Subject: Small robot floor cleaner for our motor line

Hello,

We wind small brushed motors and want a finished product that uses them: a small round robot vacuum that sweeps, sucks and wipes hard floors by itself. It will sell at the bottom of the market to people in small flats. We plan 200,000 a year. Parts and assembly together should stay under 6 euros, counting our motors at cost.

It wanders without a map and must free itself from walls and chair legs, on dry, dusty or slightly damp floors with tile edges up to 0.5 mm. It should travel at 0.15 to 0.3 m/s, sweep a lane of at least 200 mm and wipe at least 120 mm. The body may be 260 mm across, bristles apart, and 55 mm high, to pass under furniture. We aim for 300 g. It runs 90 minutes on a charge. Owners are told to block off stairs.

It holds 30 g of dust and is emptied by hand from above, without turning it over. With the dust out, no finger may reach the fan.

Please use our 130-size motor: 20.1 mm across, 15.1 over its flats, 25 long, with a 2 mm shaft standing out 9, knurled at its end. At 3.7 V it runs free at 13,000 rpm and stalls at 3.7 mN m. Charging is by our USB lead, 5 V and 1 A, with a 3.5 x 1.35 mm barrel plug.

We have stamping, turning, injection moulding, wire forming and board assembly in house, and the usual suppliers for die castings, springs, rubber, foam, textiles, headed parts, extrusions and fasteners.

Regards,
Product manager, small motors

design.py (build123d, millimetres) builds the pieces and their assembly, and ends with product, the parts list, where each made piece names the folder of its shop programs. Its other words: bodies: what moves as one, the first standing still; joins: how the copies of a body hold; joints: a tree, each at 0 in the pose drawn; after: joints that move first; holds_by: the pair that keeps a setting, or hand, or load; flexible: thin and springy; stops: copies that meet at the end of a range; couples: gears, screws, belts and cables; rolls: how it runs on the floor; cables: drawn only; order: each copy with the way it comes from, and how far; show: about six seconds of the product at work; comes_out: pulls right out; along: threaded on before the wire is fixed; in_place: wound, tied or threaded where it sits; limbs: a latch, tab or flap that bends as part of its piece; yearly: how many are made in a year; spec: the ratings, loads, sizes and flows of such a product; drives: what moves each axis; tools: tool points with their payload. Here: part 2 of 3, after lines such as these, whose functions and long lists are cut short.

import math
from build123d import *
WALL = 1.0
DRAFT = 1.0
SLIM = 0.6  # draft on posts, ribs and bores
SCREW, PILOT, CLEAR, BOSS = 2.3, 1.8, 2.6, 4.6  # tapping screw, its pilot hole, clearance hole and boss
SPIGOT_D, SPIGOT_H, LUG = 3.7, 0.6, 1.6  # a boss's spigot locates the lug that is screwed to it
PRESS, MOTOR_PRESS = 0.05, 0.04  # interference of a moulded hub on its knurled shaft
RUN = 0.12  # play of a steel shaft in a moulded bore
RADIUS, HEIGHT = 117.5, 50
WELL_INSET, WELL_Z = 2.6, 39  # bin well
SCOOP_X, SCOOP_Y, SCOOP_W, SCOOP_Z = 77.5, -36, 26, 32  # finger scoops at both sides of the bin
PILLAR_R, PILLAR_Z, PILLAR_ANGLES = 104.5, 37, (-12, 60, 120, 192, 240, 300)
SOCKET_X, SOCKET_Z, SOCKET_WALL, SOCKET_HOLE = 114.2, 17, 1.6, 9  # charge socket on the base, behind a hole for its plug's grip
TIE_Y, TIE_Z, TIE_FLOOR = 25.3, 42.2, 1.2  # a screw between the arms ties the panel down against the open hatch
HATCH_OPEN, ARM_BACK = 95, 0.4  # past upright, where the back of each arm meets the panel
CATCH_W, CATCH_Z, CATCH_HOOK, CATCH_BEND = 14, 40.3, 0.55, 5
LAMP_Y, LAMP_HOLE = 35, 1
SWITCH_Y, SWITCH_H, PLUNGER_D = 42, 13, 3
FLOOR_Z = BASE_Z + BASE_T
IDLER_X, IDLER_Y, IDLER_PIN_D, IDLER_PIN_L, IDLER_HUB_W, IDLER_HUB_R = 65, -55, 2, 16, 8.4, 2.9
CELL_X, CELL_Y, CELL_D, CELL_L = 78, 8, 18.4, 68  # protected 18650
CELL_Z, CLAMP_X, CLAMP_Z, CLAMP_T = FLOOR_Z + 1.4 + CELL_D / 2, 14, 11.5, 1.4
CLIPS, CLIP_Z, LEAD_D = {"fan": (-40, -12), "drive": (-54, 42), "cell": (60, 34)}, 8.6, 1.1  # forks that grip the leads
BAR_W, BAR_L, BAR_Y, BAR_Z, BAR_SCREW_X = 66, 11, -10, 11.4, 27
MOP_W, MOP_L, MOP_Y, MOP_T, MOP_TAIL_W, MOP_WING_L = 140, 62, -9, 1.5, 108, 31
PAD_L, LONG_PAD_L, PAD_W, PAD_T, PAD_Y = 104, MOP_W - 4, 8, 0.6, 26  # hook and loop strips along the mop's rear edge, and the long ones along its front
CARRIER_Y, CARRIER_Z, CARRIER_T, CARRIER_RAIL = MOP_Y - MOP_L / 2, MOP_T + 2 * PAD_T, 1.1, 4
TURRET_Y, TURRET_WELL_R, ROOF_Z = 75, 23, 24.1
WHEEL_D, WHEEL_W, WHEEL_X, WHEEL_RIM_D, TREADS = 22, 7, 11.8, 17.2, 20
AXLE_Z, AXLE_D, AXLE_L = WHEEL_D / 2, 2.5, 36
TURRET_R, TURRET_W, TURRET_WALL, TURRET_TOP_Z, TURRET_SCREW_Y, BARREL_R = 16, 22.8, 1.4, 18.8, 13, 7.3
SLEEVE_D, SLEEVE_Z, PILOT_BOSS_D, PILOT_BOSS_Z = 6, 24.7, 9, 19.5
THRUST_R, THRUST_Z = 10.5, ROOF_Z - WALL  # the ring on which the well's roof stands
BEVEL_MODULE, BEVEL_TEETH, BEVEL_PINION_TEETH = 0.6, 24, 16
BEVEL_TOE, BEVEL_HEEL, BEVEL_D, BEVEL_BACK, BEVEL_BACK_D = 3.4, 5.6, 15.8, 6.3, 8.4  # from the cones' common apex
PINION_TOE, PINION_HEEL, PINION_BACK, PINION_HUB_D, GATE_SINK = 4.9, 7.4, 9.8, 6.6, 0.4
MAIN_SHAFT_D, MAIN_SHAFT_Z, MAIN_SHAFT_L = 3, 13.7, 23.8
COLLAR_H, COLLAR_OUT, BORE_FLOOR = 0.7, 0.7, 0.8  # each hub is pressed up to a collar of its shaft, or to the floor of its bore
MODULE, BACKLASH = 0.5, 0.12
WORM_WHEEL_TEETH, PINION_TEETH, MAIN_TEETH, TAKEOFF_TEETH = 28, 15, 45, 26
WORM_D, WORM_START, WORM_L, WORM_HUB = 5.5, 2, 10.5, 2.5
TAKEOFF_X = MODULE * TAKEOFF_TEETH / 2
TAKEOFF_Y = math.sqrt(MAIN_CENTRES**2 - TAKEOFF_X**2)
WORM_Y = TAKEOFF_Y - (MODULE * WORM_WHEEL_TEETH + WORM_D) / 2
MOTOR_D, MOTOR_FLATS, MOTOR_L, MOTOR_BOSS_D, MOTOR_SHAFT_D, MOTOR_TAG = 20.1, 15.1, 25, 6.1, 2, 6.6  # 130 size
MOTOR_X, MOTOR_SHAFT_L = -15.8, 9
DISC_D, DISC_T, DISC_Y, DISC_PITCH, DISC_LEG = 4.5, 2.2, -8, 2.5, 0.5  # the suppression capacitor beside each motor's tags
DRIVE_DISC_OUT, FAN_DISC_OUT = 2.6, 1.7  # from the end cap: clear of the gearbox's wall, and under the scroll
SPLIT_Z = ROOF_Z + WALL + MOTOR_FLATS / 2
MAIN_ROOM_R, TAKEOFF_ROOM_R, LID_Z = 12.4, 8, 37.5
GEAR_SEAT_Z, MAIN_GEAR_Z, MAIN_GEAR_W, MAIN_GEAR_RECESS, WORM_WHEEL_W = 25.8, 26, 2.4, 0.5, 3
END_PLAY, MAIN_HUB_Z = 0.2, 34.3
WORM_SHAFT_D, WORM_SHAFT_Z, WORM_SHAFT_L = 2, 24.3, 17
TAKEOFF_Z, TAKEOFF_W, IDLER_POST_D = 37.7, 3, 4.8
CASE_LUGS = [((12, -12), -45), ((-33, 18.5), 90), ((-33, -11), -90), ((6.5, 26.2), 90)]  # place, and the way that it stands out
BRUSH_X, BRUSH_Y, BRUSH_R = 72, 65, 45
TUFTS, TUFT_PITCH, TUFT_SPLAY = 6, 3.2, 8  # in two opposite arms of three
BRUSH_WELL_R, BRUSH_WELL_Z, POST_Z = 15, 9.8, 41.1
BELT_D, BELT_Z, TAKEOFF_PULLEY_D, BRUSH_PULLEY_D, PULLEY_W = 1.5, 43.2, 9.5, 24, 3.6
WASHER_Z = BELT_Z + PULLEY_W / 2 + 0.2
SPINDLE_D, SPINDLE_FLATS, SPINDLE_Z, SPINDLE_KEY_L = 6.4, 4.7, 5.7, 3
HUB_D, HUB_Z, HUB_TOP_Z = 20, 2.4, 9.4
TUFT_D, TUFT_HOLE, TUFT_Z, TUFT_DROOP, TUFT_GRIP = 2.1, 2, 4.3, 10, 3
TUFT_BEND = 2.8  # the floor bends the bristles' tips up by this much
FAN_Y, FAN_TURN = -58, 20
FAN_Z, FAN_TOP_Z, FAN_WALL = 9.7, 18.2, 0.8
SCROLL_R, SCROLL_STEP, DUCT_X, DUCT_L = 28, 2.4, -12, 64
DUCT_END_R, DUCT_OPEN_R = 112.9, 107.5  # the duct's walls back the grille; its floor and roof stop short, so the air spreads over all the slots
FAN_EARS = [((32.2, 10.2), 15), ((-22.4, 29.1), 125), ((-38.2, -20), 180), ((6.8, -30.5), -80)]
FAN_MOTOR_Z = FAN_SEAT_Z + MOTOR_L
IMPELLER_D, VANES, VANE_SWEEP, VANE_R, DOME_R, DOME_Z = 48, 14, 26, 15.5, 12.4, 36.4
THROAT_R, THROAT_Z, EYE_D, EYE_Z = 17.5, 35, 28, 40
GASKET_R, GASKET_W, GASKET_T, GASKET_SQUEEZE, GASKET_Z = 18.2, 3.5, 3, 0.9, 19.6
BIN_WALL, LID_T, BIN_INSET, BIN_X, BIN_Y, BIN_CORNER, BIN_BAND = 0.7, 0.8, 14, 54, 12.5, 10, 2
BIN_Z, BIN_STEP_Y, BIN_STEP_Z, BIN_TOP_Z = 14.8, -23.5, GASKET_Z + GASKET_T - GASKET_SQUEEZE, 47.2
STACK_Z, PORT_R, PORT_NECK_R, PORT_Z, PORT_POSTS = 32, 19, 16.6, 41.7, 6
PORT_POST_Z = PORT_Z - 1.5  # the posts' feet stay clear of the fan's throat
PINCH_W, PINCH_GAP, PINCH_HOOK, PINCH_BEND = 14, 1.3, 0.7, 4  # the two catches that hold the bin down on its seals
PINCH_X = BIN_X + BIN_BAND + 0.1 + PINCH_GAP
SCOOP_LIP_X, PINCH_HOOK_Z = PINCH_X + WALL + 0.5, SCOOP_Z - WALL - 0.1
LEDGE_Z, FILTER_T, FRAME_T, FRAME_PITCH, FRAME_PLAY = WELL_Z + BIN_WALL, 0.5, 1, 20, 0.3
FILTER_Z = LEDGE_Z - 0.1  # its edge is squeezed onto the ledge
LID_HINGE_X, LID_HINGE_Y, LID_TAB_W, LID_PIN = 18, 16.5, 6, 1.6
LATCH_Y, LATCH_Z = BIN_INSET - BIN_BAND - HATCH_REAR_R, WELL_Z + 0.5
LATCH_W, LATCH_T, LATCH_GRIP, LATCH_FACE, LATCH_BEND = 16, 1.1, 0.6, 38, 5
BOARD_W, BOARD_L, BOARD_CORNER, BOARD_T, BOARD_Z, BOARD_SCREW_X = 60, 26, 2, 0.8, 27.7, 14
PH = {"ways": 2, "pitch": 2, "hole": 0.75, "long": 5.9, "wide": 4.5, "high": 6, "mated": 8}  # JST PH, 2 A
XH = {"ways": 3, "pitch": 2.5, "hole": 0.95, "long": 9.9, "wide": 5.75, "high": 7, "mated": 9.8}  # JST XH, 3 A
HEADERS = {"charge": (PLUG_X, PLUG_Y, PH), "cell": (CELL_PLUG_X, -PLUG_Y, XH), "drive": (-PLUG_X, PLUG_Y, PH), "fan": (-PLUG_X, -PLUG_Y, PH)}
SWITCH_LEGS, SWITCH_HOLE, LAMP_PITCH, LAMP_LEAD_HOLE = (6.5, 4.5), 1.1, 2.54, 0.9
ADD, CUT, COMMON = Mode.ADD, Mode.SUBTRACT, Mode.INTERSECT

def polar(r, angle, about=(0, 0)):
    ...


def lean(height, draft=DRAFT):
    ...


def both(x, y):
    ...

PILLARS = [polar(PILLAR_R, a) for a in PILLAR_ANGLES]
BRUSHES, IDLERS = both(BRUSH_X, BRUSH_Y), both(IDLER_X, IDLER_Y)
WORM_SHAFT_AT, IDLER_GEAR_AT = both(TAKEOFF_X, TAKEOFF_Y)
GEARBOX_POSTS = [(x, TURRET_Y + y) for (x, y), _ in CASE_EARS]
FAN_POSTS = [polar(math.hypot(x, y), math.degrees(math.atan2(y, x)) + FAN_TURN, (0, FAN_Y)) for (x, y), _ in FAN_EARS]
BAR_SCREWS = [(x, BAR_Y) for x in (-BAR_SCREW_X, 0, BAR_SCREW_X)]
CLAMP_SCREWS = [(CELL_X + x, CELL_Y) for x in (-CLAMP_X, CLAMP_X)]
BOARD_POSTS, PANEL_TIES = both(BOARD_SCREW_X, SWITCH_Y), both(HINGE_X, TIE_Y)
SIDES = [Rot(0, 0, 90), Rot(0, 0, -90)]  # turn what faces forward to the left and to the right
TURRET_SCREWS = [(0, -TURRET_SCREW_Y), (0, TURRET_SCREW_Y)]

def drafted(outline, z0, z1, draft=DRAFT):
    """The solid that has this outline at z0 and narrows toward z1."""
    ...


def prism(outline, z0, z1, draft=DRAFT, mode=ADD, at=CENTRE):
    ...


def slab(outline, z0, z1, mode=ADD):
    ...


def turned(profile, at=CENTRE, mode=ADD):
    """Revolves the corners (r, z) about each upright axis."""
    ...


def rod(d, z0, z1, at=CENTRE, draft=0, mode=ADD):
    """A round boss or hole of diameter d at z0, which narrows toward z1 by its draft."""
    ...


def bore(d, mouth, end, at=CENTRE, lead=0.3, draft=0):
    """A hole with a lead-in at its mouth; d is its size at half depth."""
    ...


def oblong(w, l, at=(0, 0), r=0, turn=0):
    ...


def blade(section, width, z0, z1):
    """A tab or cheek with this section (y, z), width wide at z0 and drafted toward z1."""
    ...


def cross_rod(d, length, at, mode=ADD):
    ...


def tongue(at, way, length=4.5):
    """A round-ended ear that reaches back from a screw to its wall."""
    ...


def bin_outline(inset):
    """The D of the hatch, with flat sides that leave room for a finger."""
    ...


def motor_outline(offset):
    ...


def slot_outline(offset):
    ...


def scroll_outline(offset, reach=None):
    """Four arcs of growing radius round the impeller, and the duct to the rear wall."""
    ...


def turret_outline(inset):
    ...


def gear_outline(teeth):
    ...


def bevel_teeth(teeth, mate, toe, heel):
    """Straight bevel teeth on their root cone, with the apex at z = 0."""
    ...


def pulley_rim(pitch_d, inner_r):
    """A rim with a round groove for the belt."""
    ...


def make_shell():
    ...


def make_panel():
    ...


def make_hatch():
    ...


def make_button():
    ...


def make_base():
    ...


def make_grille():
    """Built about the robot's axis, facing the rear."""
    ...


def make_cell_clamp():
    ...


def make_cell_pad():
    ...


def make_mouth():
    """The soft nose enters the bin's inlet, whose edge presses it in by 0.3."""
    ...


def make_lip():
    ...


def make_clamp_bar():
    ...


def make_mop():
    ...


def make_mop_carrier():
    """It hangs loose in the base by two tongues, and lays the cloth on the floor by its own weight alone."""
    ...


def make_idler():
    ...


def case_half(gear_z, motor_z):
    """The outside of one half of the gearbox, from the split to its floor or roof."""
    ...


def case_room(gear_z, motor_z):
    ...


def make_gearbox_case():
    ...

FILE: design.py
def make_gearbox_cover():
    lugs, roof, motor_roof = [at for at, _ in CASE_LUGS], LID_Z - WALL, SPLIT_Z + MOTOR_FLATS / 2
    thrust_z = SPLIT_Z + WORM_WHEEL_W / 2 + COLLAR_H + END_PLAY
    with BuildPart() as cover:
        case_half(LID_Z, motor_roof + WALL)
        for at, way in CASE_LUGS:
            slab(tongue(at, way), SPLIT_Z, SPLIT_Z + LUG)
        case_room(roof, motor_roof)
        rod(SPIGOT_D + 0.1, SPLIT_Z, SPLIT_Z + SPIGOT_H + 0.05, lugs, mode=CUT)
        rod(CLEAR, SPLIT_Z, SPLIT_Z + LUG, lugs, mode=CUT)
        # Upper bearings, and the post of the idler gear
        rod(MAIN_SHAFT_D + 2.1, roof, MAIN_HUB_Z + END_PLAY)
        bore(MAIN_SHAFT_D + RUN, MAIN_HUB_Z + END_PLAY, LID_Z)  # open, so that an anvil backs the shaft while the bevel gear is pressed on
        rod(BOSS, roof, thrust_z, [WORM_SHAFT_AT])
        bore(WORM_SHAFT_D + RUN, thrust_z, LID_Z, [WORM_SHAFT_AT], 0.15)
        rod(IDLER_POST_D, LID_Z, WASHER_Z, [IDLER_GEAR_AT], SLIM)
        bore(PILOT, WASHER_Z, LID_Z + 0.5, [IDLER_GEAR_AT], 0.15)
    return cover.part


def make_worm():
    """Single start, right hand; the groove's middle crosses +x at z = WORM_HUB."""
    lead, r = math.pi * MODULE, WORM_D / 2
    tip, root = r + MODULE, r - 1.25 * MODULE
    half = lambda x: lead / 4 + BACKLASH / 2 + lean(x - r, 20)  # the thread's slant takes up the play of the wheel's straight teeth, so the groove has its own
    section = Wire.make_polygon([(x, 0, side * half(x)) for x, side in ((root, -1), (tip + 0.2, -1), (tip + 0.2, 1), (root, 1))])
    groove = Solid.sweep(Face(section), Wire([Edge.make_helix(lead, lead, r)]), is_frenet=True)
    with BuildPart() as worm:
        turned([(0, WORM_HUB), (tip, WORM_HUB), (tip, WORM_L - 0.8), (root - 0.2, WORM_L), (0, WORM_L)])
        for turn in range(-1, round((WORM_L - WORM_HUB) / lead) + 1):
            add(groove.moved(Location((0, 0, WORM_HUB + turn * lead))), mode=CUT)
        turned([(0, 0), (root, 0), (tip, 0.3), (tip, WORM_HUB - 1.2), (root - 0.1, WORM_HUB - 0.7), (root - 0.1, WORM_HUB + 0.1), (0, WORM_HUB + 0.1)])
        bore(MOTOR_SHAFT_D - MOTOR_PRESS, 0, MOTOR_SHAFT_L - WORM_START)
        rod(1.2, 0, WORM_L, mode=CUT)  # the step in the bore stops the press
    return worm.part


def make_worm_wheel():
    wheel_z, top = SPLIT_Z - WORM_WHEEL_W / 2, SPLIT_Z + WORM_WHEEL_W / 2
    with BuildPart() as wheel:
        slab(gear_outline(PINION_TEETH), MAIN_GEAR_Z, wheel_z)
        slab(gear_outline(WORM_WHEEL_TEETH), wheel_z, top)
        bore(WORM_SHAFT_D - PRESS, top, MAIN_GEAR_Z, lead=0.15)
    return wheel.part


def make_main_gear():
    top, rim_r, hub_r = MAIN_GEAR_Z + MAIN_GEAR_W, MODULE * MAIN_TEETH / 2 - 2.2, 2.6
    with BuildPart() as gear:
        slab(gear_outline(MAIN_TEETH), MAIN_GEAR_Z, top)
        for face, way in ((MAIN_GEAR_Z, 1), (top, -1)):
            turned([(hub_r + 1.6, face), (rim_r, face), (rim_r - 0.2, face + way * MAIN_GEAR_RECESS), (hub_r + 1.8, face + way * MAIN_GEAR_RECESS)], mode=CUT)
        rod(2 * hub_r, top, MAIN_HUB_Z, draft=SLIM)  # it runs under the cover's boss, which keeps the rim 0.8 or more from the worm
        bore(MAIN_SHAFT_D - PRESS, MAIN_GEAR_Z, MAIN_HUB_Z, lead=0.2)
    return gear.part


def takeoff_blank():
    slab(gear_outline(TAKEOFF_TEETH), TAKEOFF_Z, TAKEOFF_Z + TAKEOFF_W)
    rod(TAKEOFF_PULLEY_D - BELT_D, TAKEOFF_Z + TAKEOFF_W, BELT_Z - PULLEY_W / 2)
    pulley_rim(TAKEOFF_PULLEY_D, 1.5)


def make_takeoff_gear():
    seat_z = WORM_SHAFT_Z + WORM_SHAFT_L
    with BuildPart() as gear:
        takeoff_blank()
        rod(4, seat_z, seat_z + BORE_FLOOR)
        rod(5.4, BELT_Z + PULLEY_W / 2, seat_z + BORE_FLOOR, draft=DRAFT, mode=CUT)
        bore(WORM_SHAFT_D - PRESS, TAKEOFF_Z, seat_z)
    return gear.part


def make_idler_gear():
    with BuildPart() as gear:
        takeoff_blank()
        rod(IDLER_POST_D + 0.2, TAKEOFF_Z, BELT_Z + PULLEY_W / 2, draft=SLIM, mode=CUT)
    return gear.part


# Where each shaft's collar begins, from the shaft's end
MAIN_COLLAR = MAIN_GEAR_Z - COLLAR_H - MAIN_SHAFT_Z
WORM_COLLAR = SPLIT_Z + WORM_WHEEL_W / 2 - WORM_SHAFT_Z
AXLE_COLLAR = AXLE_L / 2 + PINION_TOE - COLLAR_H


def wire_shaft(d, length, collar=None):
    with BuildPart() as shaft:
        rod(d, 0, length)
        chamfer(shaft.edges().filter_by(GeomType.CIRCLE), 0.2)
        if collar:
            rod(d + 2 * COLLAR_OUT, collar, collar + COLLAR_H)
    return shaft.part


def make_main_shaft():
    return wire_shaft(MAIN_SHAFT_D, MAIN_SHAFT_L, MAIN_COLLAR)  # knurled under both gears


def make_worm_shaft():
    return wire_shaft(WORM_SHAFT_D, WORM_SHAFT_L, WORM_COLLAR)  # knurled under both gears


def make_axle():
    return wire_shaft(AXLE_D, AXLE_L, AXLE_COLLAR)  # knurled under the wheels and the pinion


# Turret


def axle_seats():
    with BuildPart() as seats:
        for side in (-1, 1):
            cross_rod(AXLE_D + RUN, TURRET_WALL + 1, (side * (TURRET_W - TURRET_WALL) / 2, 0, AXLE_Z))
    return seats.part


def make_turret_body():
    roof = TURRET_TOP_Z - TURRET_WALL
    with BuildPart() as body:
        prism(turret_outline(0), AXLE_Z, TURRET_TOP_Z)
        prism(turret_outline(TURRET_WALL), AXLE_Z, roof, mode=CUT)
        rod(BOSS, AXLE_Z, roof, TURRET_SCREWS, -SLIM)
        rod(SPIGOT_D, AXLE_Z, AXLE_Z - SPIGOT_H, TURRET_SCREWS)
        bore(PILOT, AXLE_Z - SPIGOT_H, roof, TURRET_SCREWS, 0.15)
        # The ring carries the robot's front straight into the base; it runs dry, and its friction is the swivel's drag
        turned([(THRUST_R - 0.6, TURRET_TOP_Z), (THRUST_R + 0.6, TURRET_TOP_Z), (THRUST_R + 0.5, THRUST_Z), (THRUST_R - 0.5, THRUST_Z)])
        rod(SLEEVE_D, TURRET_TOP_Z, SLEEVE_Z, draft=SLIM)
        bore(MAIN_SHAFT_D + RUN, SLEEVE_Z, roof)
        add(axle_seats(), mode=CUT)
    return body.part


def make_turret_cap():
    with BuildPart() as cap:
        cross_rod(2 * BARREL_R, 2 * TURRET_R, (0, 0, AXLE_Z))
        slab(oblong(3 * TURRET_R, 3 * TURRET_R), AXLE_Z - LUG, AXLE_Z)
        prism(turret_outline(0), AXLE_Z, 0, mode=COMMON)
        with BuildPart(mode=CUT):
            cross_rod(2 * (BARREL_R - 1.2), 2 * TURRET_R, (0, 0, AXLE_Z))
            prism(turret_outline(TURRET_WALL), AXLE_Z, 0, mode=COMMON)
        rod(SPIGOT_D + 0.1, AXLE_Z, AXLE_Z - SPIGOT_H - 0.05, TURRET_SCREWS, mode=CUT)
        rod(CLEAR, AXLE_Z, AXLE_Z - LUG, TURRET_SCREWS, mode=CUT)
        add(axle_seats(), mode=CUT)
    return cap.part


def make_bevel_gear():
    seat_z = MAIN_SHAFT_Z - AXLE_Z
    with BuildPart() as gear:
        bevel_teeth(BEVEL_TEETH, BEVEL_PINION_TEETH, BEVEL_TOE, BEVEL_HEEL)
        rod(BEVEL_D, 0, BEVEL_BACK, mode=COMMON)
        rod(BEVEL_BACK_D, BEVEL_HEEL, BEVEL_BACK)
        rod(MAIN_SHAFT_D + 2.4, seat_z - BORE_FLOOR, BEVEL_TOE)
        bore(MAIN_SHAFT_D - PRESS, BEVEL_BACK, seat_z)
    return gear.part


def make_bevel_pinion():
    with BuildPart() as pinion:
        bevel_teeth(BEVEL_PINION_TEETH, BEVEL_TEETH, PINION_TOE, PINION_HEEL)
        rod(PINION_HUB_D, PINION_HEEL, PINION_BACK - GATE_SINK)
        rod(AXLE_D + 1.8, PINION_HEEL, PINION_BACK)  # thrust face
        bore(AXLE_D - PRESS, PINION_TOE, PINION_BACK, lead=0.2)
    return pinion.part


def make_drive_wheel():
    r, slope, web = WHEEL_RIM_D / 2, lean(WHEEL_W, SLIM), 1.2
    with BuildPart() as wheel:
        turned([(0, -0.2), (2.5, -0.2), (2.5 + slope, WHEEL_W - web), (r - web - 2 * slope, WHEEL_W - web), (r - web, 0), (r + 0.8, 0),
                (r + 0.8, WALL), (r, WALL), (r - slope, WHEEL_W - 0.3), (r - 0.4, WHEEL_W), (0, WHEEL_W)])
        bore(AXLE_D - PRESS, -0.2, AXLE_L / 2 - WHEEL_X)
    return wheel.part


def make_tyre():
    with BuildPart() as tyre:
        rod(WHEEL_D, WALL, WHEEL_W)
        fillet(tyre.edges().filter_by(GeomType.CIRCLE), 0.9)
        with PolarLocations(WHEEL_D / 2, TREADS, 180 / TREADS):
            Box(1.2, 1.1, 3 * WHEEL_W, mode=CUT)
        rod(WHEEL_RIM_D - 0.6, 0, WHEEL_W, mode=CUT)  # stretched over the rim
    return tyre.part


# Side brushes


def make_brush_pulley():
    low, top, key_z = BELT_Z - PULLEY_W / 2, BELT_Z + PULLEY_W / 2, SPINDLE_Z + SPINDLE_KEY_L
    with BuildPart() as pulley:
        pulley_rim(BRUSH_PULLEY_D, BRUSH_PULLEY_D / 2 - 2)
        for turn in (0, 90):
            slab(oblong(BRUSH_PULLEY_D - 3, 2.2, turn=turn), low, low + 2)
        rod(SPINDLE_D + 2.4, low, top, draft=DRAFT)
        rod(SPINDLE_D + 2, low, POST_Z)
        rod(SPINDLE_D, POST_Z, SPINDLE_Z, draft=SLIM)
        prism(oblong(2 * SPINDLE_D, 2), SPINDLE_Z, key_z, 0, CUT, [(0, side * (SPINDLE_FLATS / 2 + 1)) for side in (-1, 1)])
        rod(SPINDLE_D - 2.2, top, SPINDLE_Z + 7, draft=SLIM, mode=CUT)
        bore(PILOT, SPINDLE_Z, SPINDLE_Z + 7, lead=0.15)  # the flats carry the brush's torque, not its screw
    return pulley.part


def tuft_place(k):
    """Where tuft k leaves the hub, with x along it."""
    arm, side = k // 3, k % 3 - 1
    y = side * TUFT_PITCH
    return Rot(0, 0, 180 * arm) * Pos(math.sqrt(HUB_D**2 / 4 - y**2), y, TUFT_Z) * Rot(0, 0, side * TUFT_SPLAY) * Rot(0, TUFT_DROOP, 0)


def brush_hub_blank():
    r, seat_z, rim_z = HUB_D / 2, SPINDLE_Z - 1.2, HUB_TOP_Z - 1.5
    with BuildPart() as hub:
        turned([(0, HUB_Z), (r - 0.8, HUB_Z), (r - 0.1, HUB_Z + 0.7), (r, rim_z), (r - 1, rim_z), (r - 1.1, HUB_Z + 1.2), (0, HUB_Z + 1.2)])
        socket = drafted(oblong(5, 2 * TUFT_PITCH + 4, (r - 2.1, 0), 0.5), HUB_Z + 0.8, TUFT_Z + 2.4) & Solid.make_cylinder(r - 0.5, HUB_TOP_Z)
        with PolarLocations(0, 2):
            add(socket)
        rod(SPINDLE_D + 2.2, HUB_Z + 1, HUB_TOP_Z, draft=DRAFT)
        with BuildSketch(Plane.XY.offset(SPINDLE_Z)):
            Circle(SPINDLE_D / 2 - 0.25)
            Rectangle(SPINDLE_D, SPINDLE_FLATS + 0.1, mode=COMMON)
        extrude(amount=SPINDLE_KEY_L - 0.1, mode=CUT)
        rod(SPINDLE_D, SPINDLE_Z + SPINDLE_KEY_L - 0.1, HUB_TOP_Z, mode=CUT)
        rod(5.2, HUB_Z, seat_z, mode=CUT)
        rod(CLEAR, seat_z, SPINDLE_Z, mode=CUT)
    return hub.part


def make_brush_hub():
    blank = brush_hub_blank()
    with BuildPart() as hub:
        add(blank)
        with Locations(*[tuft_place(k) for k in range(TUFTS)]):
            Cylinder(TUFT_HOLE / 2, 2 * TUFT_GRIP, rotation=(0, 90, 0), mode=CUT)
    return hub.part


# Fan


def make_fan_housing():
    """The scroll, with a tower that keys the motor by its flats and holds it down on the base's ring."""
    floor, ear_z, top = FAN_Z + FAN_WALL, FAN_TOP_Z - FAN_WALL, FAN_MOTOR_Z + FAN_WALL
    outlet = scroll_outline(-0.3) - scroll_outline(FAN_WALL, DUCT_OPEN_R)
    with BuildPart() as housing:
        prism(scroll_outline(FAN_WALL, DUCT_END_R), FAN_TOP_Z, FAN_Z)
        for at, way in FAN_EARS:
            slab(tongue(at, way), ear_z, FAN_TOP_Z)
        prism(scroll_outline(0), FAN_TOP_Z, floor, mode=CUT)
        slab(outlet, FAN_Z, floor, CUT)
        rod(CLEAR, ear_z, FAN_TOP_Z, [at for at, _ in FAN_EARS], mode=CUT)
        prism(motor_outline(0.1 + FAN_WALL), top, floor, -SLIM)
        prism(motor_outline(0.1), FAN_MOTOR_Z, FAN_Z, -SLIM, CUT)
        bore(MOTOR_BOSS_D + 0.1, FAN_MOTOR_Z, top)
    return housing.part


def make_fan_cover():
    """Its throat rises round the impeller's dome, into the bin's port."""
    top, eye_r, guard_z = FAN_TOP_Z + WALL, EYE_D / 2, EYE_Z + WALL
    waist, cap_z = THROAT_R - lean(THROAT_Z - FAN_TOP_Z), FAN_MOTOR_Z + MOTOR_SHAFT_L + BORE_FLOOR + 0.9
    with BuildPart() as cover:
        slab(scroll_outline(-0.1, DUCT_OPEN_R), FAN_TOP_Z - 0.8, FAN_TOP_Z)  # the lip that enters the housing
        slab(scroll_outline(-0.1 - WALL), FAN_TOP_Z - 0.8, FAN_TOP_Z, CUT)
        slab(scroll_outline(FAN_WALL, DUCT_OPEN_R), FAN_TOP_Z, top)
        for at, way in FAN_EARS:
            slab(tongue(at, way), FAN_TOP_Z, top)
        rod(CLEAR, FAN_TOP_Z, top, [at for at, _ in FAN_EARS], mode=CUT)
        rod(2 * (GASKET_R + GASKET_W), top, GASKET_Z)
        turned([(0, top), (THROAT_R + WALL, top), (waist + WALL, THROAT_Z + 0.3), (eye_r + 0.6, guard_z), (0, guard_z)])
        turned([(0, FAN_TOP_Z), (THROAT_R, FAN_TOP_Z), (waist, THROAT_Z), (eye_r, EYE_Z), (0, EYE_Z)], mode=CUT)
        bar = Edge.make_three_point_arc(polar(4, 0), polar(9.5, 22), polar(eye_r + 0.5, 55))
        with BuildSketch(Plane.XY.offset(EYE_Z)):  # finger guard
            Circle(eye_r - 0.4)
            with PolarLocations(0, 7):
                SlotArc(bar, 1.1, mode=CUT)
            Circle(4.7, mode=CUT)
        extrude(amount=WALL, mode=CUT)
        rod(8.6, guard_z, cap_z + WALL, draft=DRAFT)  # cap over the impeller's hub
        rod(6.6, EYE_Z, cap_z, draft=DRAFT, mode=CUT)
    return cover.part


def make_impeller():
    r, low, top, tip_z = IMPELLER_D / 2, FAN_Z + FAN_WALL + 0.8, FAN_TOP_Z - 0.7, FAN_MOTOR_Z + MOTOR_SHAFT_L
    plate, crown, waist = low + FAN_WALL, DOME_Z + FAN_WALL, DOME_R - lean(DOME_Z - low)
    with BuildSketch() as vane:
        SlotArc(Edge.make_three_point_arc(polar(VANE_R, 0), polar((VANE_R + r) / 2, -0.45 * VANE_SWEEP), polar(r - 0.7, -VANE_SWEEP)), WALL)
    with BuildPart() as impeller:
        turned([(DOME_R, low), (r, low), (r, plate), (DOME_R + FAN_WALL + 0.6, plate), (DOME_R + FAN_WALL, plate + 0.6), (waist + FAN_WALL, DOME_Z - 0.5),
                (waist - 0.5, crown), (0, crown), (0, DOME_Z), (waist - 0.8, DOME_Z), (waist, DOME_Z - 0.8)])
        one = drafted(vane.sketch, plate, top)
        with PolarLocations(0, VANES):
            add(one)
        rod(4.8, crown, tip_z + BORE_FLOOR, draft=DRAFT)
        bore(MOTOR_SHAFT_D - MOTOR_PRESS, DOME_Z, tip_z)
    return impeller.part


def make_gasket():
    with BuildPart() as gasket:
        rod(2 * (GASKET_R + GASKET_W), 0, GASKET_T)
        rod(2 * GASKET_R, 0, GASKET_T, mode=CUT)
    return gasket.part


# Dust bin


def bin_body(inset):
    with BuildPart() as body:
        prism(bin_outline(inset), WELL_Z + inset, BIN_Z + inset)
        prism(oblong(2 * RADIUS, 100, (0, BIN_STEP_Y + 0.3 + inset - 50)), BIN_Z, BIN_STEP_Z + inset, mode=CUT)  # clears the fan
    return body.part


def lid_cheek():
    """One of the four forks that the lid's pins click into, about the hinge's upright centre line."""
    rear, z, shoulder = BIN_Y + BIN_BAND - LID_HINGE_Y - 0.3, BIN_TOP_Z, BIN_TOP_Z - LID_T
    section = [(rear, WELL_Z), (2.8, WELL_Z), (2.7, shoulder), (1.65, shoulder), (1.65, z + 0.4), (1.3, z + 1), (-1.3, z + 1), (-1.65, z + 0.4), (-1.65, z - 0.1), (rear, z - 0.1)]
    with BuildPart() as cheek:
        add(blade(section, 1.3, WELL_Z, z + 1))
        cross_rod(LID_PIN + 0.15, 2, (0, 0, z), CUT)
        slab(oblong(2, LID_PIN - 0.2), z, z + 1, CUT)
    return cheek.part


def bin_catch():
    """An arm that hangs beside the band, facing +y: pinched to lift the bin, its barb leaves the scoop's edge."""
    band, under, hook_z = PINCH_X - PINCH_GAP, BIN_TOP_Z - 1.2, PINCH_HOOK_Z
    slant, barb, tip_z = lean(under - hook_z), SCOOP_LIP_X + PINCH_HOOK, hook_z - 2.5
    section = [(band - 0.5, WELL_Z), (band + 0.03, WELL_Z), (band + 0.13, under), (PINCH_X, under), (PINCH_X + slant + 0.05, tip_z), (PINCH_X + slant + 0.85, tip_z),
               (barb, hook_z - 0.5), (barb, hook_z), (PINCH_X + slant + WALL, hook_z), (PINCH_X + WALL, BIN_TOP_Z), (band - 0.5, BIN_TOP_Z)]
    return blade(section, PINCH_W, WELL_Z, BIN_TOP_Z) + blade(section, PINCH_W, WELL_Z, tip_z)


def make_bin():
    port, floor, nose_y = [(0, FAN_Y)], BIN_STEP_Z + BIN_WALL, LATCH_Y - LATCH_GRIP - 0.25
    waist, neck = PORT_R - lean(WELL_Z - BIN_STEP_Z), PORT_NECK_R + BIN_WALL
    nose = [(LATCH_Y + 0.8, WELL_Z), (nose_y + (LATCH_Z - WELL_Z) / lean(1, LATCH_FACE), WELL_Z), (nose_y, LATCH_Z), (nose_y + 0.02, LATCH_Z + 0.6),
            (LATCH_Y + 0.1, LATCH_Z + 4), (LATCH_Y + 0.2, BIN_TOP_Z - 0.5), (LATCH_Y + 0.8, BIN_TOP_Z - 0.5)]
    with BuildPart() as tub:
        add(bin_body(0))
        prism(bin_outline(-BIN_BAND - 0.1), WELL_Z, BIN_TOP_Z)  # the band rests in the well and seats the filter
        add(blade(nose, LATCH_W, WELL_Z, BIN_TOP_Z))  # the lid's latch clicks under it
        cheek, catch = lid_cheek(), bin_catch()
        with Locations(*[(x + side * (LID_TAB_W / 2 + 0.8), y) for x, y in both(LID_HINGE_X, LID_HINGE_Y) for side in (-1, 1)]):
            add(cheek)
        with Locations(*[Pos(0, SCOOP_Y) * side for side in SIDES]):
            add(catch)
        prism(bin_outline(BIN_WALL - BIN_BAND), BIN_TOP_Z, LEDGE_Z, mode=CUT)
        add(bin_body(BIN_WALL), mode=CUT)
        # The inlet stack keeps the dust in
        prism(slot_outline(BIN_WALL), BIN_Z + BIN_WALL, STACK_Z)
        prism(slot_outline(0), BIN_Z, STACK_Z, mode=CUT)
        # The port leads the clean air down to the fan: the filter lies on its shoulder, and its posts hold the lid off against the suction
        turned([(0, floor), (GASKET_R + GASKET_W + 1.5, floor), (GASKET_R + GASKET_W + 0.3, floor + 0.4), (PORT_R + BIN_WALL, floor + 0.4), (waist + BIN_WALL, LEDGE_Z),
                (neck, LEDGE_Z), (neck - 0.05, PORT_Z), (0, PORT_Z)], port)
        turned([(0, BIN_STEP_Z), (PORT_R, BIN_STEP_Z), (waist, WELL_Z), (PORT_NECK_R, WELL_Z), (PORT_NECK_R - 0.05, PORT_Z), (0, PORT_Z)], port, CUT)
        post = drafted(oblong(1.4, 2.6, (neck - 0.8, 0), 0.4), PORT_POST_Z, BIN_TOP_Z, SLIM)
        with Locations(*port):
            with PolarLocations(0, PORT_POSTS):
                add(post)
    return tub.part


def make_bin_lid():
    top, rim_z, tip_z = BIN_TOP_Z + LID_T, FILTER_Z + FILTER_T + FRAME_T, LATCH_Z - 2.4
    barb_y = LATCH_Y - 0.25
    arm_y, barb_z = barb_y - LATCH_GRIP - 0.15, LATCH_Z - 0.05 - lean(LATCH_GRIP, LATCH_FACE)
    latch = [(arm_y - LATCH_T, BIN_TOP_Z), (arm_y - LATCH_T + 0.12, tip_z), (arm_y + 0.05, tip_z), (barb_y, barb_z - 0.3), (barb_y, barb_z),
             (arm_y + 0.08, barb_z + lean(barb_y - arm_y - 0.08, LATCH_FACE)), (arm_y, BIN_TOP_Z)]
    with BuildPart() as lid:
        prism(bin_outline(BIN_WALL - BIN_BAND + 0.2), BIN_TOP_Z, rim_z, SLIM)  # plugs the bin and holds the filter down
        prism(bin_outline(BIN_WALL + LID_T - BIN_BAND + 0.2), rim_z, BIN_TOP_Z, SLIM, CUT)
        slab(bin_outline(-BIN_BAND), BIN_TOP_Z, top)
        slab(oblong(LATCH_W + 14, 12, (0, LATCH_Y + 0.5), 3), BIN_TOP_Z, top + 0.5)  # thumb tab, stiff enough to keep the latch in until it is pulled
        slab(oblong(LATCH_W + 0.6, 1.1, (0, arm_y + 0.55)), BIN_TOP_Z, top + 0.5, CUT)
        add(blade(latch, LATCH_W, BIN_TOP_Z, tip_z))
        for x, y in both(LID_HINGE_X, LID_HINGE_Y):
            slab(oblong(LID_TAB_W, 3, (x, y - 1.5)), BIN_TOP_Z, top)
            cross_rod(LID_PIN, LID_TAB_W + 3.2, (x, y, BIN_TOP_Z))
    return lid.part


def filter_outline():
    """It lies with play in the band and round the port's neck, and seals on their ledges."""
    sheet = bin_outline(BIN_WALL - BIN_BAND + lean(BIN_TOP_Z - LEDGE_Z) + FRAME_PLAY)
    with BuildSketch() as outline:
        add(sheet)
        with Locations((0, FAN_Y)):
            Circle(PORT_NECK_R + BIN_WALL + FRAME_PLAY, mode=CUT)
    return outline.sketch


def make_filter():
    with BuildPart() as sheet:
        slab(filter_outline(), 0, FILTER_T)
    return sheet.part


def make_filter_frame():
    field, height, collar_r = bin_outline(BIN_WALL + 0.6), BIN_TOP_Z - FILTER_Z - FILTER_T - 0.1, PORT_R + BIN_WALL
    rows = [FAN_Y + k * 1.25 * FRAME_PITCH for k in range(3)]
    with BuildPart() as frame:
        slab(filter_outline(), 0, FRAME_T)
        with BuildSketch():
            add(field)
            with Locations((0, FAN_Y)):
                Circle(collar_r + 0.5, mode=CUT)
                with GridLocations(1.5 * FRAME_PITCH, 0, 3, 1):
                    Rectangle(1.4, 2 * RADIUS, mode=CUT)
            with Locations(*[(0, y) for y in rows]):
                Rectangle(2 * RADIUS, 1.4, mode=CUT)
        extrude(amount=FRAME_T, mode=CUT)
        # The grip and the pins bear on the lid, and keep the air's way over the filter open
        prism(oblong(1.2, 22, (0, (rows[1] + rows[2]) / 2)), FRAME_T, height)
        pins = [spot for y in rows[1:] for spot in both(1.5 * FRAME_PITCH, y)] + [polar(collar_r - 0.8, a, (0, FAN_Y)) for a in range(0, 360, 90)]
        rod(1.3, FRAME_T, height, pins, DRAFT)
    return frame.part


# Board


def header_pins(x, y, kind):
    return [(x + (k - (kind["ways"] - 1) / 2) * kind["pitch"], y) for k in range(kind["ways"])]


def make_board():
    with BuildPart() as board:
        with BuildSketch():
            RectangleRounded(BOARD_W, BOARD_L, BOARD_CORNER)
            with Locations(*both(BOARD_SCREW_X, 0)):
                Circle(2.7 / 2, mode=CUT)
            for x, y, kind in HEADERS.values():
                with Locations(*header_pins(x, y, kind)):
                    Circle(kind["hole"] / 2, mode=CUT)
            with GridLocations(*SWITCH_LEGS, 2, 2):
                Circle(SWITCH_HOLE / 2, mode=CUT)
            with Locations(*both(LAMP_PITCH / 2, LAMP_Y - SWITCH_Y)):
                Circle(LAMP_LEAD_HOLE / 2, mode=CUT)
        extrude(amount=BOARD_T)
    return board.part


# Bought parts


def make_tapping_screw(length):
    with BuildPart() as screw:
        turned([(0, -length), (0.25, -length), (SCREW / 2, 1.84 - length), (SCREW / 2, 0), (2.2, 0), (2.2, 1.1), (1.45, 1.9), (0, 1.9)])
        for turn in (0, 90):
            slab(oblong(2.2, 0.5, turn=turn), 1, 1.9, CUT)
    return screw.part


def make_washer():
    with BuildPart() as washer:
        rod(6, 0, 0.5)
        rod(2.7, 0, 0.5, mode=CUT)
    return washer.part


def make_motor():
    with BuildPart() as motor:
        for less, z0, z1 in ((0, 5 - MOTOR_L, 0), (1, -MOTOR_L, 5 - MOTOR_L)):  # can and end cap
            with BuildSketch(Plane.XY.offset(z0)):
                Circle((MOTOR_D - less) / 2)
                Rectangle(MOTOR_D + 1, MOTOR_FLATS - less, mode=COMMON)
            extrude(amount=z1 - z0)
        fillet(motor.faces().sort_by(Axis.Z)[-1].edges(), 0.9)
        rod(MOTOR_BOSS_D, -MOTOR_L - 1.5, 1.6)
        rod(MOTOR_SHAFT_D + 0.04, -2.6, 1.6, mode=CUT)
        prism(oblong(0.4, 2), -MOTOR_L - 3, -MOTOR_L, 0, at=both(MOTOR_TAG, 0))
    return motor.part


def make_motor_shaft():
    with BuildPart() as shaft:
        rod(MOTOR_SHAFT_D, -2.5, MOTOR_SHAFT_L)
        chamfer(shaft.edges().group_by(Axis.Z)[-1], 0.2)
    return shaft.part


def make_capacitor():
    """A ceramic disc, with its legs spread to lie against a motor's two tags."""
    tip_x = MOTOR_TAG - 0.2 - DISC_LEG / 2
    with BuildPart() as capacitor:
        rod(DISC_D, -DISC_T / 2, DISC_T / 2, [(0, DISC_Y)])
        fillet(capacitor.edges().filter_by(GeomType.CIRCLE), 0.6)
        for side in (-1, 1):
            with BuildLine() as leg:
                FilletPolyline((side * tip_x, 1), (side * tip_x, -2), (side * DISC_PITCH / 2, DISC_Y + 3), (side * DISC_PITCH / 2, DISC_Y), radius=1)
            with BuildSketch(Plane.XZ.offset(-1)):
                with Locations((side * tip_x, 0)):
                    Circle(DISC_LEG / 2)
            sweep(path=leg.wire())
    return capacitor.part


BELT_CENTRES = math.hypot(BRUSH_X - TAKEOFF_X, TURRET_Y + TAKEOFF_Y - BRUSH_Y)
BELT_ANGLE = math.degrees(math.atan2(BRUSH_Y - TURRET_Y - TAKEOFF_Y, BRUSH_X - TAKEOFF_X))

def make_belt():
    small, large, far = TAKEOFF_PULLEY_D / 2, BRUSH_PULLEY_D / 2, (BELT_CENTRES, 0)
    wrap = math.degrees(math.acos((small - large) / BELT_CENTRES))
    with BuildPart() as belt:
        with BuildLine() as middle:
            run = Line(polar(small, wrap), polar(large, wrap, far))
            ThreePointArc(polar(large, wrap, far), polar(large, 0, far), polar(large, -wrap, far))
            Line(polar(large, -wrap, far), polar(small, -wrap))
            ThreePointArc(polar(small, -wrap), (-small, 0), polar(small, wrap))
        with BuildSketch(Plane(origin=run @ 0, z_dir=run % 0)):
            Circle(BELT_D / 2)
        sweep(path=middle.wire())
    return belt.part


def make_tuft():
    """Seven bundles of bristles that fan out from one root."""
    with BuildPart() as tuft:
        cross_rod(TUFT_D, TUFT_GRIP + 1, ((1 - TUFT_GRIP) / 2, 0, 0))
        for y, z in [(0, 0), *[polar(0.65, a) for a in range(0, 360, 60)]]:
            root, tip = Vector(0.5, y, z), Vector(BRUSH_R - HUB_D / 2, 4 * y, TUFT_BEND + 1.2 * z)
            add(Solid.make_cylinder(0.28, (tip - root).length, Plane(origin=root, z_dir=tip - root)))
    return tuft.part


def make_cell():
    with BuildPart() as cell:
        rod(CELL_D, -CELL_L / 2, CELL_L / 2)
        fillet(cell.edges().filter_by(GeomType.CIRCLE), 0.6)
    return cell.part


def make_pad(length):
    with BuildPart() as pad:
        slab(oblong(length, PAD_W), 0, PAD_T)
    return pad.part


def plug_key(kind, top, mode, grip=0):
    slab(oblong(kind["long"] - 1 + grip, kind["wide"] - 1 + grip, (0, -0.55)), 1.2, top, mode)
    slab(oblong(kind["long"] - 4.9, 1, (0, kind["wide"] / 2 - 1.05)), 1.2, top, mode)


def make_header(kind):
    with BuildPart() as header:
        slab(oblong(kind["long"], kind["wide"], (0, -0.55)), 0, kind["high"])
        plug_key(kind, kind["high"], CUT)
        prism(oblong(0.5, 0.5), -3, 5, 0, at=header_pins(0, 0, kind))
    return header.part


def make_plug(kind):
    with BuildPart() as plug:
        plug_key(kind, kind["mated"], ADD, 0.04)
        slab(oblong(kind["long"] - 0.1, kind["wide"], (0, -0.55)), kind["mated"] - 1, kind["mated"])
        prism(oblong(0.5, 0.5), 1.2, 5.2, 0, CUT, header_pins(0, 0, kind))
    return plug.part


def make_switch_body():
    with BuildPart() as body:
        slab(oblong(6, 6), 0, 3.5)
        rod(3.7, 2, 3.5, mode=CUT)
        with GridLocations(*SWITCH_LEGS, 2, 2):
            add(drafted(oblong(0.3, 0.7), -3.5, 1.3, 0))
        prism(oblong(SWITCH_LEGS[0], 0.7), 1, 1.3, 0, at=[(0, side * SWITCH_LEGS[1] / 2) for side in (-1, 1)])
    return body.part


def make_switch_stem():
    with BuildPart() as stem:
        rod(3.5, 2.7, SWITCH_H)
        chamfer(stem.edges().group_by(Axis.Z)[-1], 0.15)
    return stem.part


def make_socket():
    """Panel socket for the 3.5 x 1.35 barrel plug of the USB lead."""
    with BuildPart() as socket:
        rod(8, -12, 0)
        slab(oblong(7.3, 9), -12, 0, COMMON)
        turned([(0, 0), (5.1, 0), (5.1, 1), (4.6, 1.5), (0, 1.5)])
        rod(3.9, -7.5, 1.5, mode=CUT)
        rod(1.3, -7.5, 0.5)
        prism(oblong(1.6, 0.3), -17, -12, 0, at=[(0, y) for y in (-2.6, 0, 2.6)])
    return socket.part


def make_socket_nut():
    with BuildPart() as nut:
        with BuildSketch():
            RegularPolygon(5, 6, major_radius=False)
            Circle(4, mode=CUT)
        extrude(amount=-2)
    return nut.part


# Places
TURRET = Pos(0, TURRET_Y)
AXLE = TURRET * Pos(0, 0, AXLE_Z)
RIGHT, LEFT, DOWN = Rot(0, 90, 0), Rot(0, -90, 0), Rot(180, 0, 0)  # where a piece's z points
FAN = Pos(0, FAN_Y) * Rot(0, 0, FAN_TURN)
FAN_MOTOR = FAN * Pos(0, 0, FAN_MOTOR_Z)
DRIVE_MOTOR = Location(Plane((MOTOR_X, TURRET_Y + WORM_Y, SPLIT_Z), x_dir=(0, 1, 0), z_dir=(1, 0, 0)))
BOARD = Pos(0, SWITCH_Y, BOARD_Z)
SOCKET = Location(Plane((SOCKET_X, 0, SOCKET_Z), x_dir=(0, 1, 0), z_dir=(1, 0, 0)))
BRUSH_PLACES = [Pos(x, y) * Rot(0, 0, math.degrees(math.atan2(y, x)) + 90) for x, y in BRUSHES]

# Each gear stands with a tooth in a gap of its mate
MAIN_TURN = math.degrees(math.atan2(TAKEOFF_Y, -TAKEOFF_X))
WHEEL_TURN = MAIN_TURN + 180 + 180 / PINION_TEETH
MESH_X = -TAKEOFF_X + MODULE * WORM_WHEEL_TEETH / 2 * math.radians(math.remainder(WHEEL_TURN - 270, 360 / WORM_WHEEL_TEETH))
WORM_TURN = -360 * (MESH_X - MOTOR_X - WORM_START - WORM_HUB) / (math.pi * MODULE)


def header_place(name):
    x, y, _ = HEADERS[name]
    return BOARD * Pos(x, y, BOARD_T)


if __name__ == "__main__":
    screw, long_screw, motor, motor_shaft = make_tapping_screw(6), make_tapping_screw(8), make_motor(), make_motor_shaft()
    wheel, tyre, idler, pin = make_drive_wheel(), make_tyre(), make_idler(), wire_shaft(IDLER_PIN_D, IDLER_PIN_L)
    pulley, hub, tuft, belt = make_brush_pulley(), make_brush_hub(), make_tuft(), make_belt()
    pad, long_pad = make_pad(PAD_L), make_pad(LONG_PAD_L)
    header, plug, capacitor = make_header(PH), make_plug(PH), make_capacitor()
    wheels = [AXLE * side * Pos(0, 0, WHEEL_X) for side in (LEFT, RIGHT)]
    assembly = Compound(children=[
        Location() * make_base(),  # Base-1
        Location() * make_shell(),  # Shell-1
        Location() * make_panel(),  # Panel-1
        Location() * make_hatch(),  # Hatch-1
        Location() * make_button(),  # Button-1
        Location() * make_grille(),  # Grille-1
        *[Pos(x, y, PILLAR_Z - 1.2) * DOWN * long_screw for x, y in PILLARS],  # Long screw
        TURRET * make_gearbox_case(),  # Gearbox case-1
        TURRET * make_gearbox_cover(),  # Gearbox cover-1
        *[TURRET * Pos(x, y, SPLIT_Z + LUG) * screw for (x, y), _ in CASE_LUGS],  # Screw
        *[Pos(x, y, SPLIT_Z) * screw for x, y in GEARBOX_POSTS],  # Screw
        DRIVE_MOTOR * motor,  # Drive motor-1
        DRIVE_MOTOR * motor_shaft,  # Drive motor shaft-1
        DRIVE_MOTOR * Pos(0, 0, -MOTOR_L - DRIVE_DISC_OUT) * capacitor,  # Capacitor-1
        DRIVE_MOTOR * Pos(0, 0, WORM_START) * Rot(0, 0, WORM_TURN) * make_worm(),  # Worm-1
        TURRET * Pos(*WORM_SHAFT_AT, WORM_SHAFT_Z) * make_worm_shaft(),  # Worm shaft-1
        TURRET * Pos(*WORM_SHAFT_AT) * Rot(0, 0, WHEEL_TURN) * make_worm_wheel(),  # Worm wheel-1
        TURRET * Pos(*WORM_SHAFT_AT) * make_takeoff_gear(),  # Take-off gear-1
        TURRET * Pos(*IDLER_GEAR_AT) * Rot(0, 0, 180 / TAKEOFF_TEETH) * make_idler_gear(),  # Idler gear-1
        TURRET * Pos(*IDLER_GEAR_AT, WASHER_Z) * make_washer(),  # Washer-1
        TURRET * Pos(*IDLER_GEAR_AT, WASHER_Z + 0.5) * screw,  # Screw-8
        TURRET * Pos(0, 0, MAIN_SHAFT_Z) * make_main_shaft(),  # Main shaft-1
        TURRET * Rot(0, 0, MAIN_TURN) * make_main_gear(),  # Main gear-1
        AXLE * make_bevel_gear(),  # Bevel gear-1
        TURRET * make_turret_body(),  # Turret body-1
        TURRET * make_turret_cap(),  # Turret cap-1
        *[TURRET * Pos(x, y, AXLE_Z - LUG) * DOWN * screw for x, y in TURRET_SCREWS],  # Screw
        AXLE * RIGHT * Pos(0, 0, -AXLE_L / 2) * make_axle(),  # Axle-1
        AXLE * RIGHT * Rot(0, 0, 180 / BEVEL_PINION_TEETH) * make_bevel_pinion(),  # Bevel pinion-1
        *[place * wheel for place in wheels],  # Drive wheel
        *[place * tyre for place in wheels],  # Tyre
        *[Pos(x, y, AXLE_Z) * RIGHT * idler for x, y in IDLERS],  # Idler
        *[Pos(x - IDLER_PIN_L / 2, y, AXLE_Z) * RIGHT * pin for x, y in IDLERS],  # Idler pin
        *[place * pulley for place in BRUSH_PLACES],  # Brush pulley
        *[place * hub for place in BRUSH_PLACES],  # Brush hub
        *[place * tuft_place(k) * tuft for place in BRUSH_PLACES for k in range(TUFTS)],  # Tuft
        *[Pos(x, y, SPINDLE_Z - 1.2) * DOWN * screw for x, y in BRUSHES],  # Screw
        TURRET * Pos(*WORM_SHAFT_AT, BELT_Z) * Rot(0, 0, 180 - BELT_ANGLE) * belt,  # Belt-1
        TURRET * Pos(*IDLER_GEAR_AT, BELT_Z) * Rot(0, 0, BELT_ANGLE) * belt,  # Belt-2
        FAN * make_fan_housing(),  # Fan housing-1
        FAN * make_fan_cover(),  # Fan cover-1
        FAN * make_impeller(),  # Impeller-1
        FAN * Pos(0, 0, GASKET_Z) * make_gasket(),  # Gasket-1
        FAN_MOTOR * motor,  # Fan motor-1
        FAN_MOTOR * motor_shaft,  # Fan motor shaft-1
        FAN_MOTOR * Pos(0, 0, -MOTOR_L - FAN_DISC_OUT) * capacitor,  # Capacitor-2
        *[Pos(x, y, FAN_TOP_Z + WALL) * long_screw for x, y in FAN_POSTS],  # Long screw
        Location() * make_mouth(),  # Mouth-1
        Location() * make_lip(),  # Lip-1
        Location() * make_clamp_bar(),  # Clamp bar-1
        *[Pos(x, y, BAR_Z + WALL) * screw for x, y in BAR_SCREWS],  # Screw
        Location() * make_bin(),  # Bin-1
        Location() * make_bin_lid(),  # Bin lid-1
        Pos(0, 0, FILTER_Z) * make_filter(),  # Filter-1
        Pos(0, 0, FILTER_Z + FILTER_T) * make_filter_frame(),  # Filter frame-1
        Pos(CELL_X, CELL_Y, CELL_Z) * Rot(90, 0, 0) * make_cell(),  # Cell-1
        Pos(CELL_X, CELL_Y, FLOOR_Z) * make_cell_pad(),  # Cell pad-1
        Pos(CELL_X, CELL_Y, CELL_Z) * make_cell_clamp(),  # Cell clamp-1
        *[Pos(x, y, CLAMP_Z + CLAMP_T) * screw for x, y in CLAMP_SCREWS],  # Screw
        BOARD * make_board(),  # Board-1
        *[Pos(x, y, BOARD_Z + BOARD_T) * screw for x, y in BOARD_POSTS],  # Screw
        *[Pos(x, y, TIE_Z - TIE_FLOOR) * DOWN * screw for x, y in PANEL_TIES],  # Screw
        BOARD * Pos(0, 0, BOARD_T) * make_switch_body(),  # Switch-1
        BOARD * Pos(0, 0, BOARD_T) * make_switch_stem(),  # Switch stem-1
        *[header_place(name) * header for name in ("charge", "drive", "fan")],  # Header
        *[header_place(name) * plug for name in ("charge", "drive", "fan")],  # Plug
        header_place("cell") * make_header(XH),  # Cell header-1
        header_place("cell") * make_plug(XH),  # Cell plug-1
        SOCKET * make_socket(),  # Charge socket-1
        SOCKET * Pos(0, 0, -SOCKET_WALL) * make_socket_nut(),  # Socket nut-1
        Pos(0, CARRIER_Y) * make_mop_carrier(),  # Mop carrier-1
        Pos(0, CARRIER_Y + PAD_Y, MOP_T + PAD_T) * long_pad,  # Long hook pad-1
        Pos(0, CARRIER_Y + PAD_Y, MOP_T) * long_pad,  # Long loop pad-1
        Pos(0, CARRIER_Y - PAD_Y, MOP_T + PAD_T) * pad,  # Hook pad-1
        Pos(0, CARRIER_Y - PAD_Y, MOP_T) * pad,  # Loop pad-1
        Pos(0, MOP_Y) * make_mop(),  # Mop-1
    ])


def made(name, material, finish):
    return {name: {"folder": name.lower().replace(" ", "_").replace("-", ""), "material": material, "finish": finish}}


def copies(name, first, last):
    return [f"{name}-{k}" for k in range(first, last + 1)]


def hinge(name, moves, at, axis, on="frame", **more):
    return {"name": name, "type": "hinge", "on": on, "moves": moves, "at": list(at), "axis": list(axis), **more}


def put(*names, way=None, travel=60):
    return {"put": list(names), **({"from": list(way), "travel": travel} if way else {})}


def group(name, *steps):
    return {"group": name, "steps": list(steps)}


def lead(colour, *points):
    """A 26 AWG wire, each of its points with the way that it runs there."""
    return {"d": LEAD_D, "finish": f"{colour} plastic", "through": [["frame", list(at), list(way)] for at, way in points]}


def plug_exit(name, pin):
    x, y = header_pins(*HEADERS[name])[pin]
    return (x, SWITCH_Y + y, BOARD_Z + BOARD_T + HEADERS[name][2]["mated"]), ABOVE


def in_clip(name, pin, way):
    return (*CLIPS[name], CLIP_Z + (pin + 0.6) * LEAD_D), way


def brush_steps(k):
    ways = [Plane(BRUSH_PLACES[k - 1] * tuft_place(i)).x_dir for i in range(TUFTS)]
    tufts = [put(f"Tuft-{TUFTS * (k - 1) + i + 1}", way=way, travel=10) for i, way in enumerate(ways)]
    return [group(f"brush {k}", put(f"Brush hub-{k}"), *tufts), put(f"Brush pulley-{k}", way=ABOVE), put(f"@brush {k}", way=BELOW), put(f"Screw-{10 + k}", way=BELOW)]


ABOVE, BELOW, TO_RIGHT, TO_LEFT, AHEAD, BEHIND = (0, 0, 1), (0, 0, -1), (1, 0, 0), (-1, 0, 0), (0, 1, 0), (0, -1, 0)
PALE, GREY, BLACK, WHITE = "#dcdcdc plastic", "#bcbcbc plastic", "black plastic", "white plastic"
ACETAL, STEEL = "acetal (POM)", "cold-heading steel C10C"
MOTOR_NAME = "small brushed DC motor 130, 3.7 V, 13000 rpm, knurled shaft end"
SWITCH_NAME = "tactile switch 6 x 6 x 13, through-hole, 1.6 N"
SOCKET_NAME = "charging jack 3.5 x 1.35 with M8 neck, 5 V 1 A"
PAD_NAME = "hook and loop fastener 104 x 8, low profile, hook side self-adhesive"
LONG_PAD_NAME = "hook and loop fastener 136 x 8, low profile, hook side self-adhesive"
DUCT_END = (FAN * Pos(DUCT_X - 11, -42, (FAN_Z + FAN_TOP_Z) / 2)).position
FAN_TAGS = [(FAN_MOTOR * Pos(x, 1, -MOTOR_L - 2)).position for x in (-MOTOR_TAG, MOTOR_TAG)]
MOTOR_TAG_X, CELL_END_Y, SOCKET_TAG_X = MOTOR_X - MOTOR_L - 3, CELL_Y + CELL_L / 2, SOCKET_X - 17
BIN_FREE = {"catch": CATCH_BEND, "hatch": HATCH_OPEN, "left pinch": PINCH_BEND, "right pinch": PINCH_BEND}

product = {
    "name": "Round robot vacuum",
    "yearly": 200000,
    "pieces": {
        **made("Base", "ABS", PALE),
        **made("Shell", "ABS", PALE),
        **made("Panel", "ABS", GREY),
        **made("Hatch", "ABS", GREY),
        **made("Button", "ABS", GREY),
        **made("Grille", "ABS", GREY),
        **made("Gearbox case", ACETAL, BLACK),
        **made("Gearbox cover", ACETAL, BLACK),
        **made("Worm", ACETAL, WHITE),
        **made("Worm wheel", "PA6", WHITE),
        **made("Main gear", ACETAL, WHITE),
        **made("Take-off gear", ACETAL, WHITE),
        **made("Idler gear", "PA6", WHITE),
        **made("Bevel gear", ACETAL, WHITE),
        **made("Bevel pinion", "PA6", WHITE),
        **made("Worm shaft", STEEL, "nickel"),
        **made("Main shaft", STEEL, "nickel"),
        **made("Axle", STEEL, "nickel"),
        **made("Turret body", "PA6", BLACK),
        **made("Turret cap", "PA6", BLACK),
        **made("Drive wheel", "PA6", BLACK),
        **made("Tyre", "rubber NR", "black rubber"),
        **made("Idler", "PP", BLACK),
        **made("Brush pulley", ACETAL, WHITE),
        **made("Brush hub", "PP", BLACK),
        **made("Fan housing", "PP", BLACK),
        **made("Fan cover", "PP", BLACK),
        **made("Impeller", "PP", "#e6e8ea plastic"),
        **made("Gasket", "foam", "dark grey foam"),  # open-cell polyurethane, 4 kPa at 25 % squeeze
        **made("Mouth", "TPE", "grey rubber"),
        **made("Lip", "TPE", "grey rubber"),
        **made("Clamp bar", "ABS", BLACK),
        **made("Cell clamp", "ABS", BLACK),
        **made("Cell pad", "foam", "dark grey foam"),
        **made("Bin", "PP", "#e4e6e0 plastic"),
        **made("Bin lid", "PP", "#e4e6e0 plastic"),
        **made("Filter frame", "PP", BLACK),
        **made("Filter", "felt", "white felt"),  # PP nonwoven
        **made("Mop", "felt", "#58b0dc felt"),  # microfibre
        **made("Mop carrier", "ABS", PALE),
        **made("Board", "FR4", "green"),
        "Screw": {"bought": "TAPPING 2.3x6"},
        "Long screw": {"bought": "TAPPING 2.3x8"},
        "Washer": {"bought": "ISO7089 M2.5"},
        "Idler pin": {"bought": "ISO2338 2x16"},
        "Drive motor": {"bought": MOTOR_NAME, "material": "steel", "finish": "zinc steel", "grams": 16.6},
        "Drive motor shaft": {"bought": MOTOR_NAME, "material": "steel", "finish": "steel", "grams": 0.27},
        "Fan motor": {"bought": MOTOR_NAME, "material": "steel", "finish": "zinc steel", "grams": 16.6},
        "Fan motor shaft": {"bought": MOTOR_NAME, "material": "steel", "finish": "steel", "grams": 0.27},
        "Capacitor": {"bought": "ceramic disc capacitor 100 nF, 50 V, for motor suppression", "material": "ceramic", "finish": "#c8682d paint", "grams": 0.12},
        "Belt": {"bought": "round drive belt 1.5 mm, endless, 185 long", "material": "polyurethane", "finish": "white rubber", "grams": 0.38, "flexible": True},
        "Tuft": {"bought": "tuft of nylon bristles, 2 x 38", "material": "PA6", "finish": WHITE, "grams": 0.07, "flexible": True},
        "Cell": {"bought": "lithium-ion cell 18650, 3.7 V, 2000 mAh, with protection board, thermistor and leads", "material": "steel", "finish": "#1878d2 plastic", "grams": 44},
        "Switch": {"bought": SWITCH_NAME, "material": "PA6", "finish": BLACK, "grams": 0.25},
        "Switch stem": {"bought": SWITCH_NAME, "material": "POM", "finish": "grey plastic", "grams": 0.14},
        "Header": {"bought": "board connector JST B2B-PH-K, 2 A", "material": "PA6", "finish": WHITE, "grams": 0.1},
        "Plug": {"bought": "crimp plug JST PHR-2, 2 A", "material": "PA6", "finish": WHITE, "grams": 0.1},
        "Cell header": {"bought": "board connector JST B3B-XH-A, 3 A", "material": "PA6", "finish": WHITE, "grams": 0.25},
        "Cell plug": {"bought": "crimp plug JST XHP-3, 3 A", "material": "PA6", "finish": WHITE, "grams": 0.25},
        "Charge socket": {"bought": SOCKET_NAME, "material": "PA6", "finish": BLACK, "grams": 0.97,
                          "threads": [{"male": True, "d": 8, "pitch": 0.75, "from": [0, 0, -12], "to": [0, 0, 0]}]},
        "Socket nut": {"bought": "panel nut M8 x 0.75, 10 across flats", "material": "brass", "finish": "nickel", "grams": 0.62,
                       "threads": [{"male": False, "d": 8, "pitch": 0.75, "from": [0, 0, -2], "to": [0, 0, 0]}]},
        "Hook pad": {"bought": PAD_NAME, "material": "PA6", "finish": WHITE, "grams": 0.27},
        "Loop pad": {"bought": PAD_NAME, "material": "fabric", "finish": "white fabric", "grams": 0.2},
        "Long hook pad": {"bought": LONG_PAD_NAME, "material": "PA6", "finish": WHITE, "grams": 0.35},
        "Long loop pad": {"bought": LONG_PAD_NAME, "material": "fabric", "finish": "white fabric", "grams": 0.26},
    },
    "bodies": {
        "frame": ["Base-1"],
        "motor rotor": ["Drive motor shaft-1", "Worm-1"],
        "worm shaft": ["Worm shaft-1", "Worm wheel-1", "Take-off gear-1"],
        "idler gear": ["Idler gear-1"],
        "main shaft": ["Main shaft-1", "Main gear-1", "Bevel gear-1"],
        "turret": ["Turret body-1", "Turret cap-1", "Screw-9", "Screw-10"],
        "drive axle": ["Axle-1", "Bevel pinion-1", *copies("Drive wheel", 1, 2), *copies("Tyre", 1, 2)],
        "left brush": ["Brush pulley-1", "Brush hub-1", "Screw-11", *copies("Tuft", 1, TUFTS)],
        "right brush": ["Brush pulley-2", "Brush hub-2", "Screw-12", *copies("Tuft", TUFTS + 1, 2 * TUFTS)],
        "left idler": ["Idler-1"],
        "right idler": ["Idler-2"],
        "impeller": ["Impeller-1", "Fan motor shaft-1"],
        "hatch": ["Hatch-1"],
        "button": ["Button-1", "Switch stem-1"],  # the button lies on the stem, which doesn't follow it up to the panel or past the click
        "bin": ["Bin-1", "Filter-1", "Filter frame-1"],
        "bin lid": ["Bin lid-1"],
        "mop": ["Mop carrier-1", "Mop-1", "Long hook pad-1", "Long loop pad-1", "Hook pad-1", "Loop pad-1"],
    },
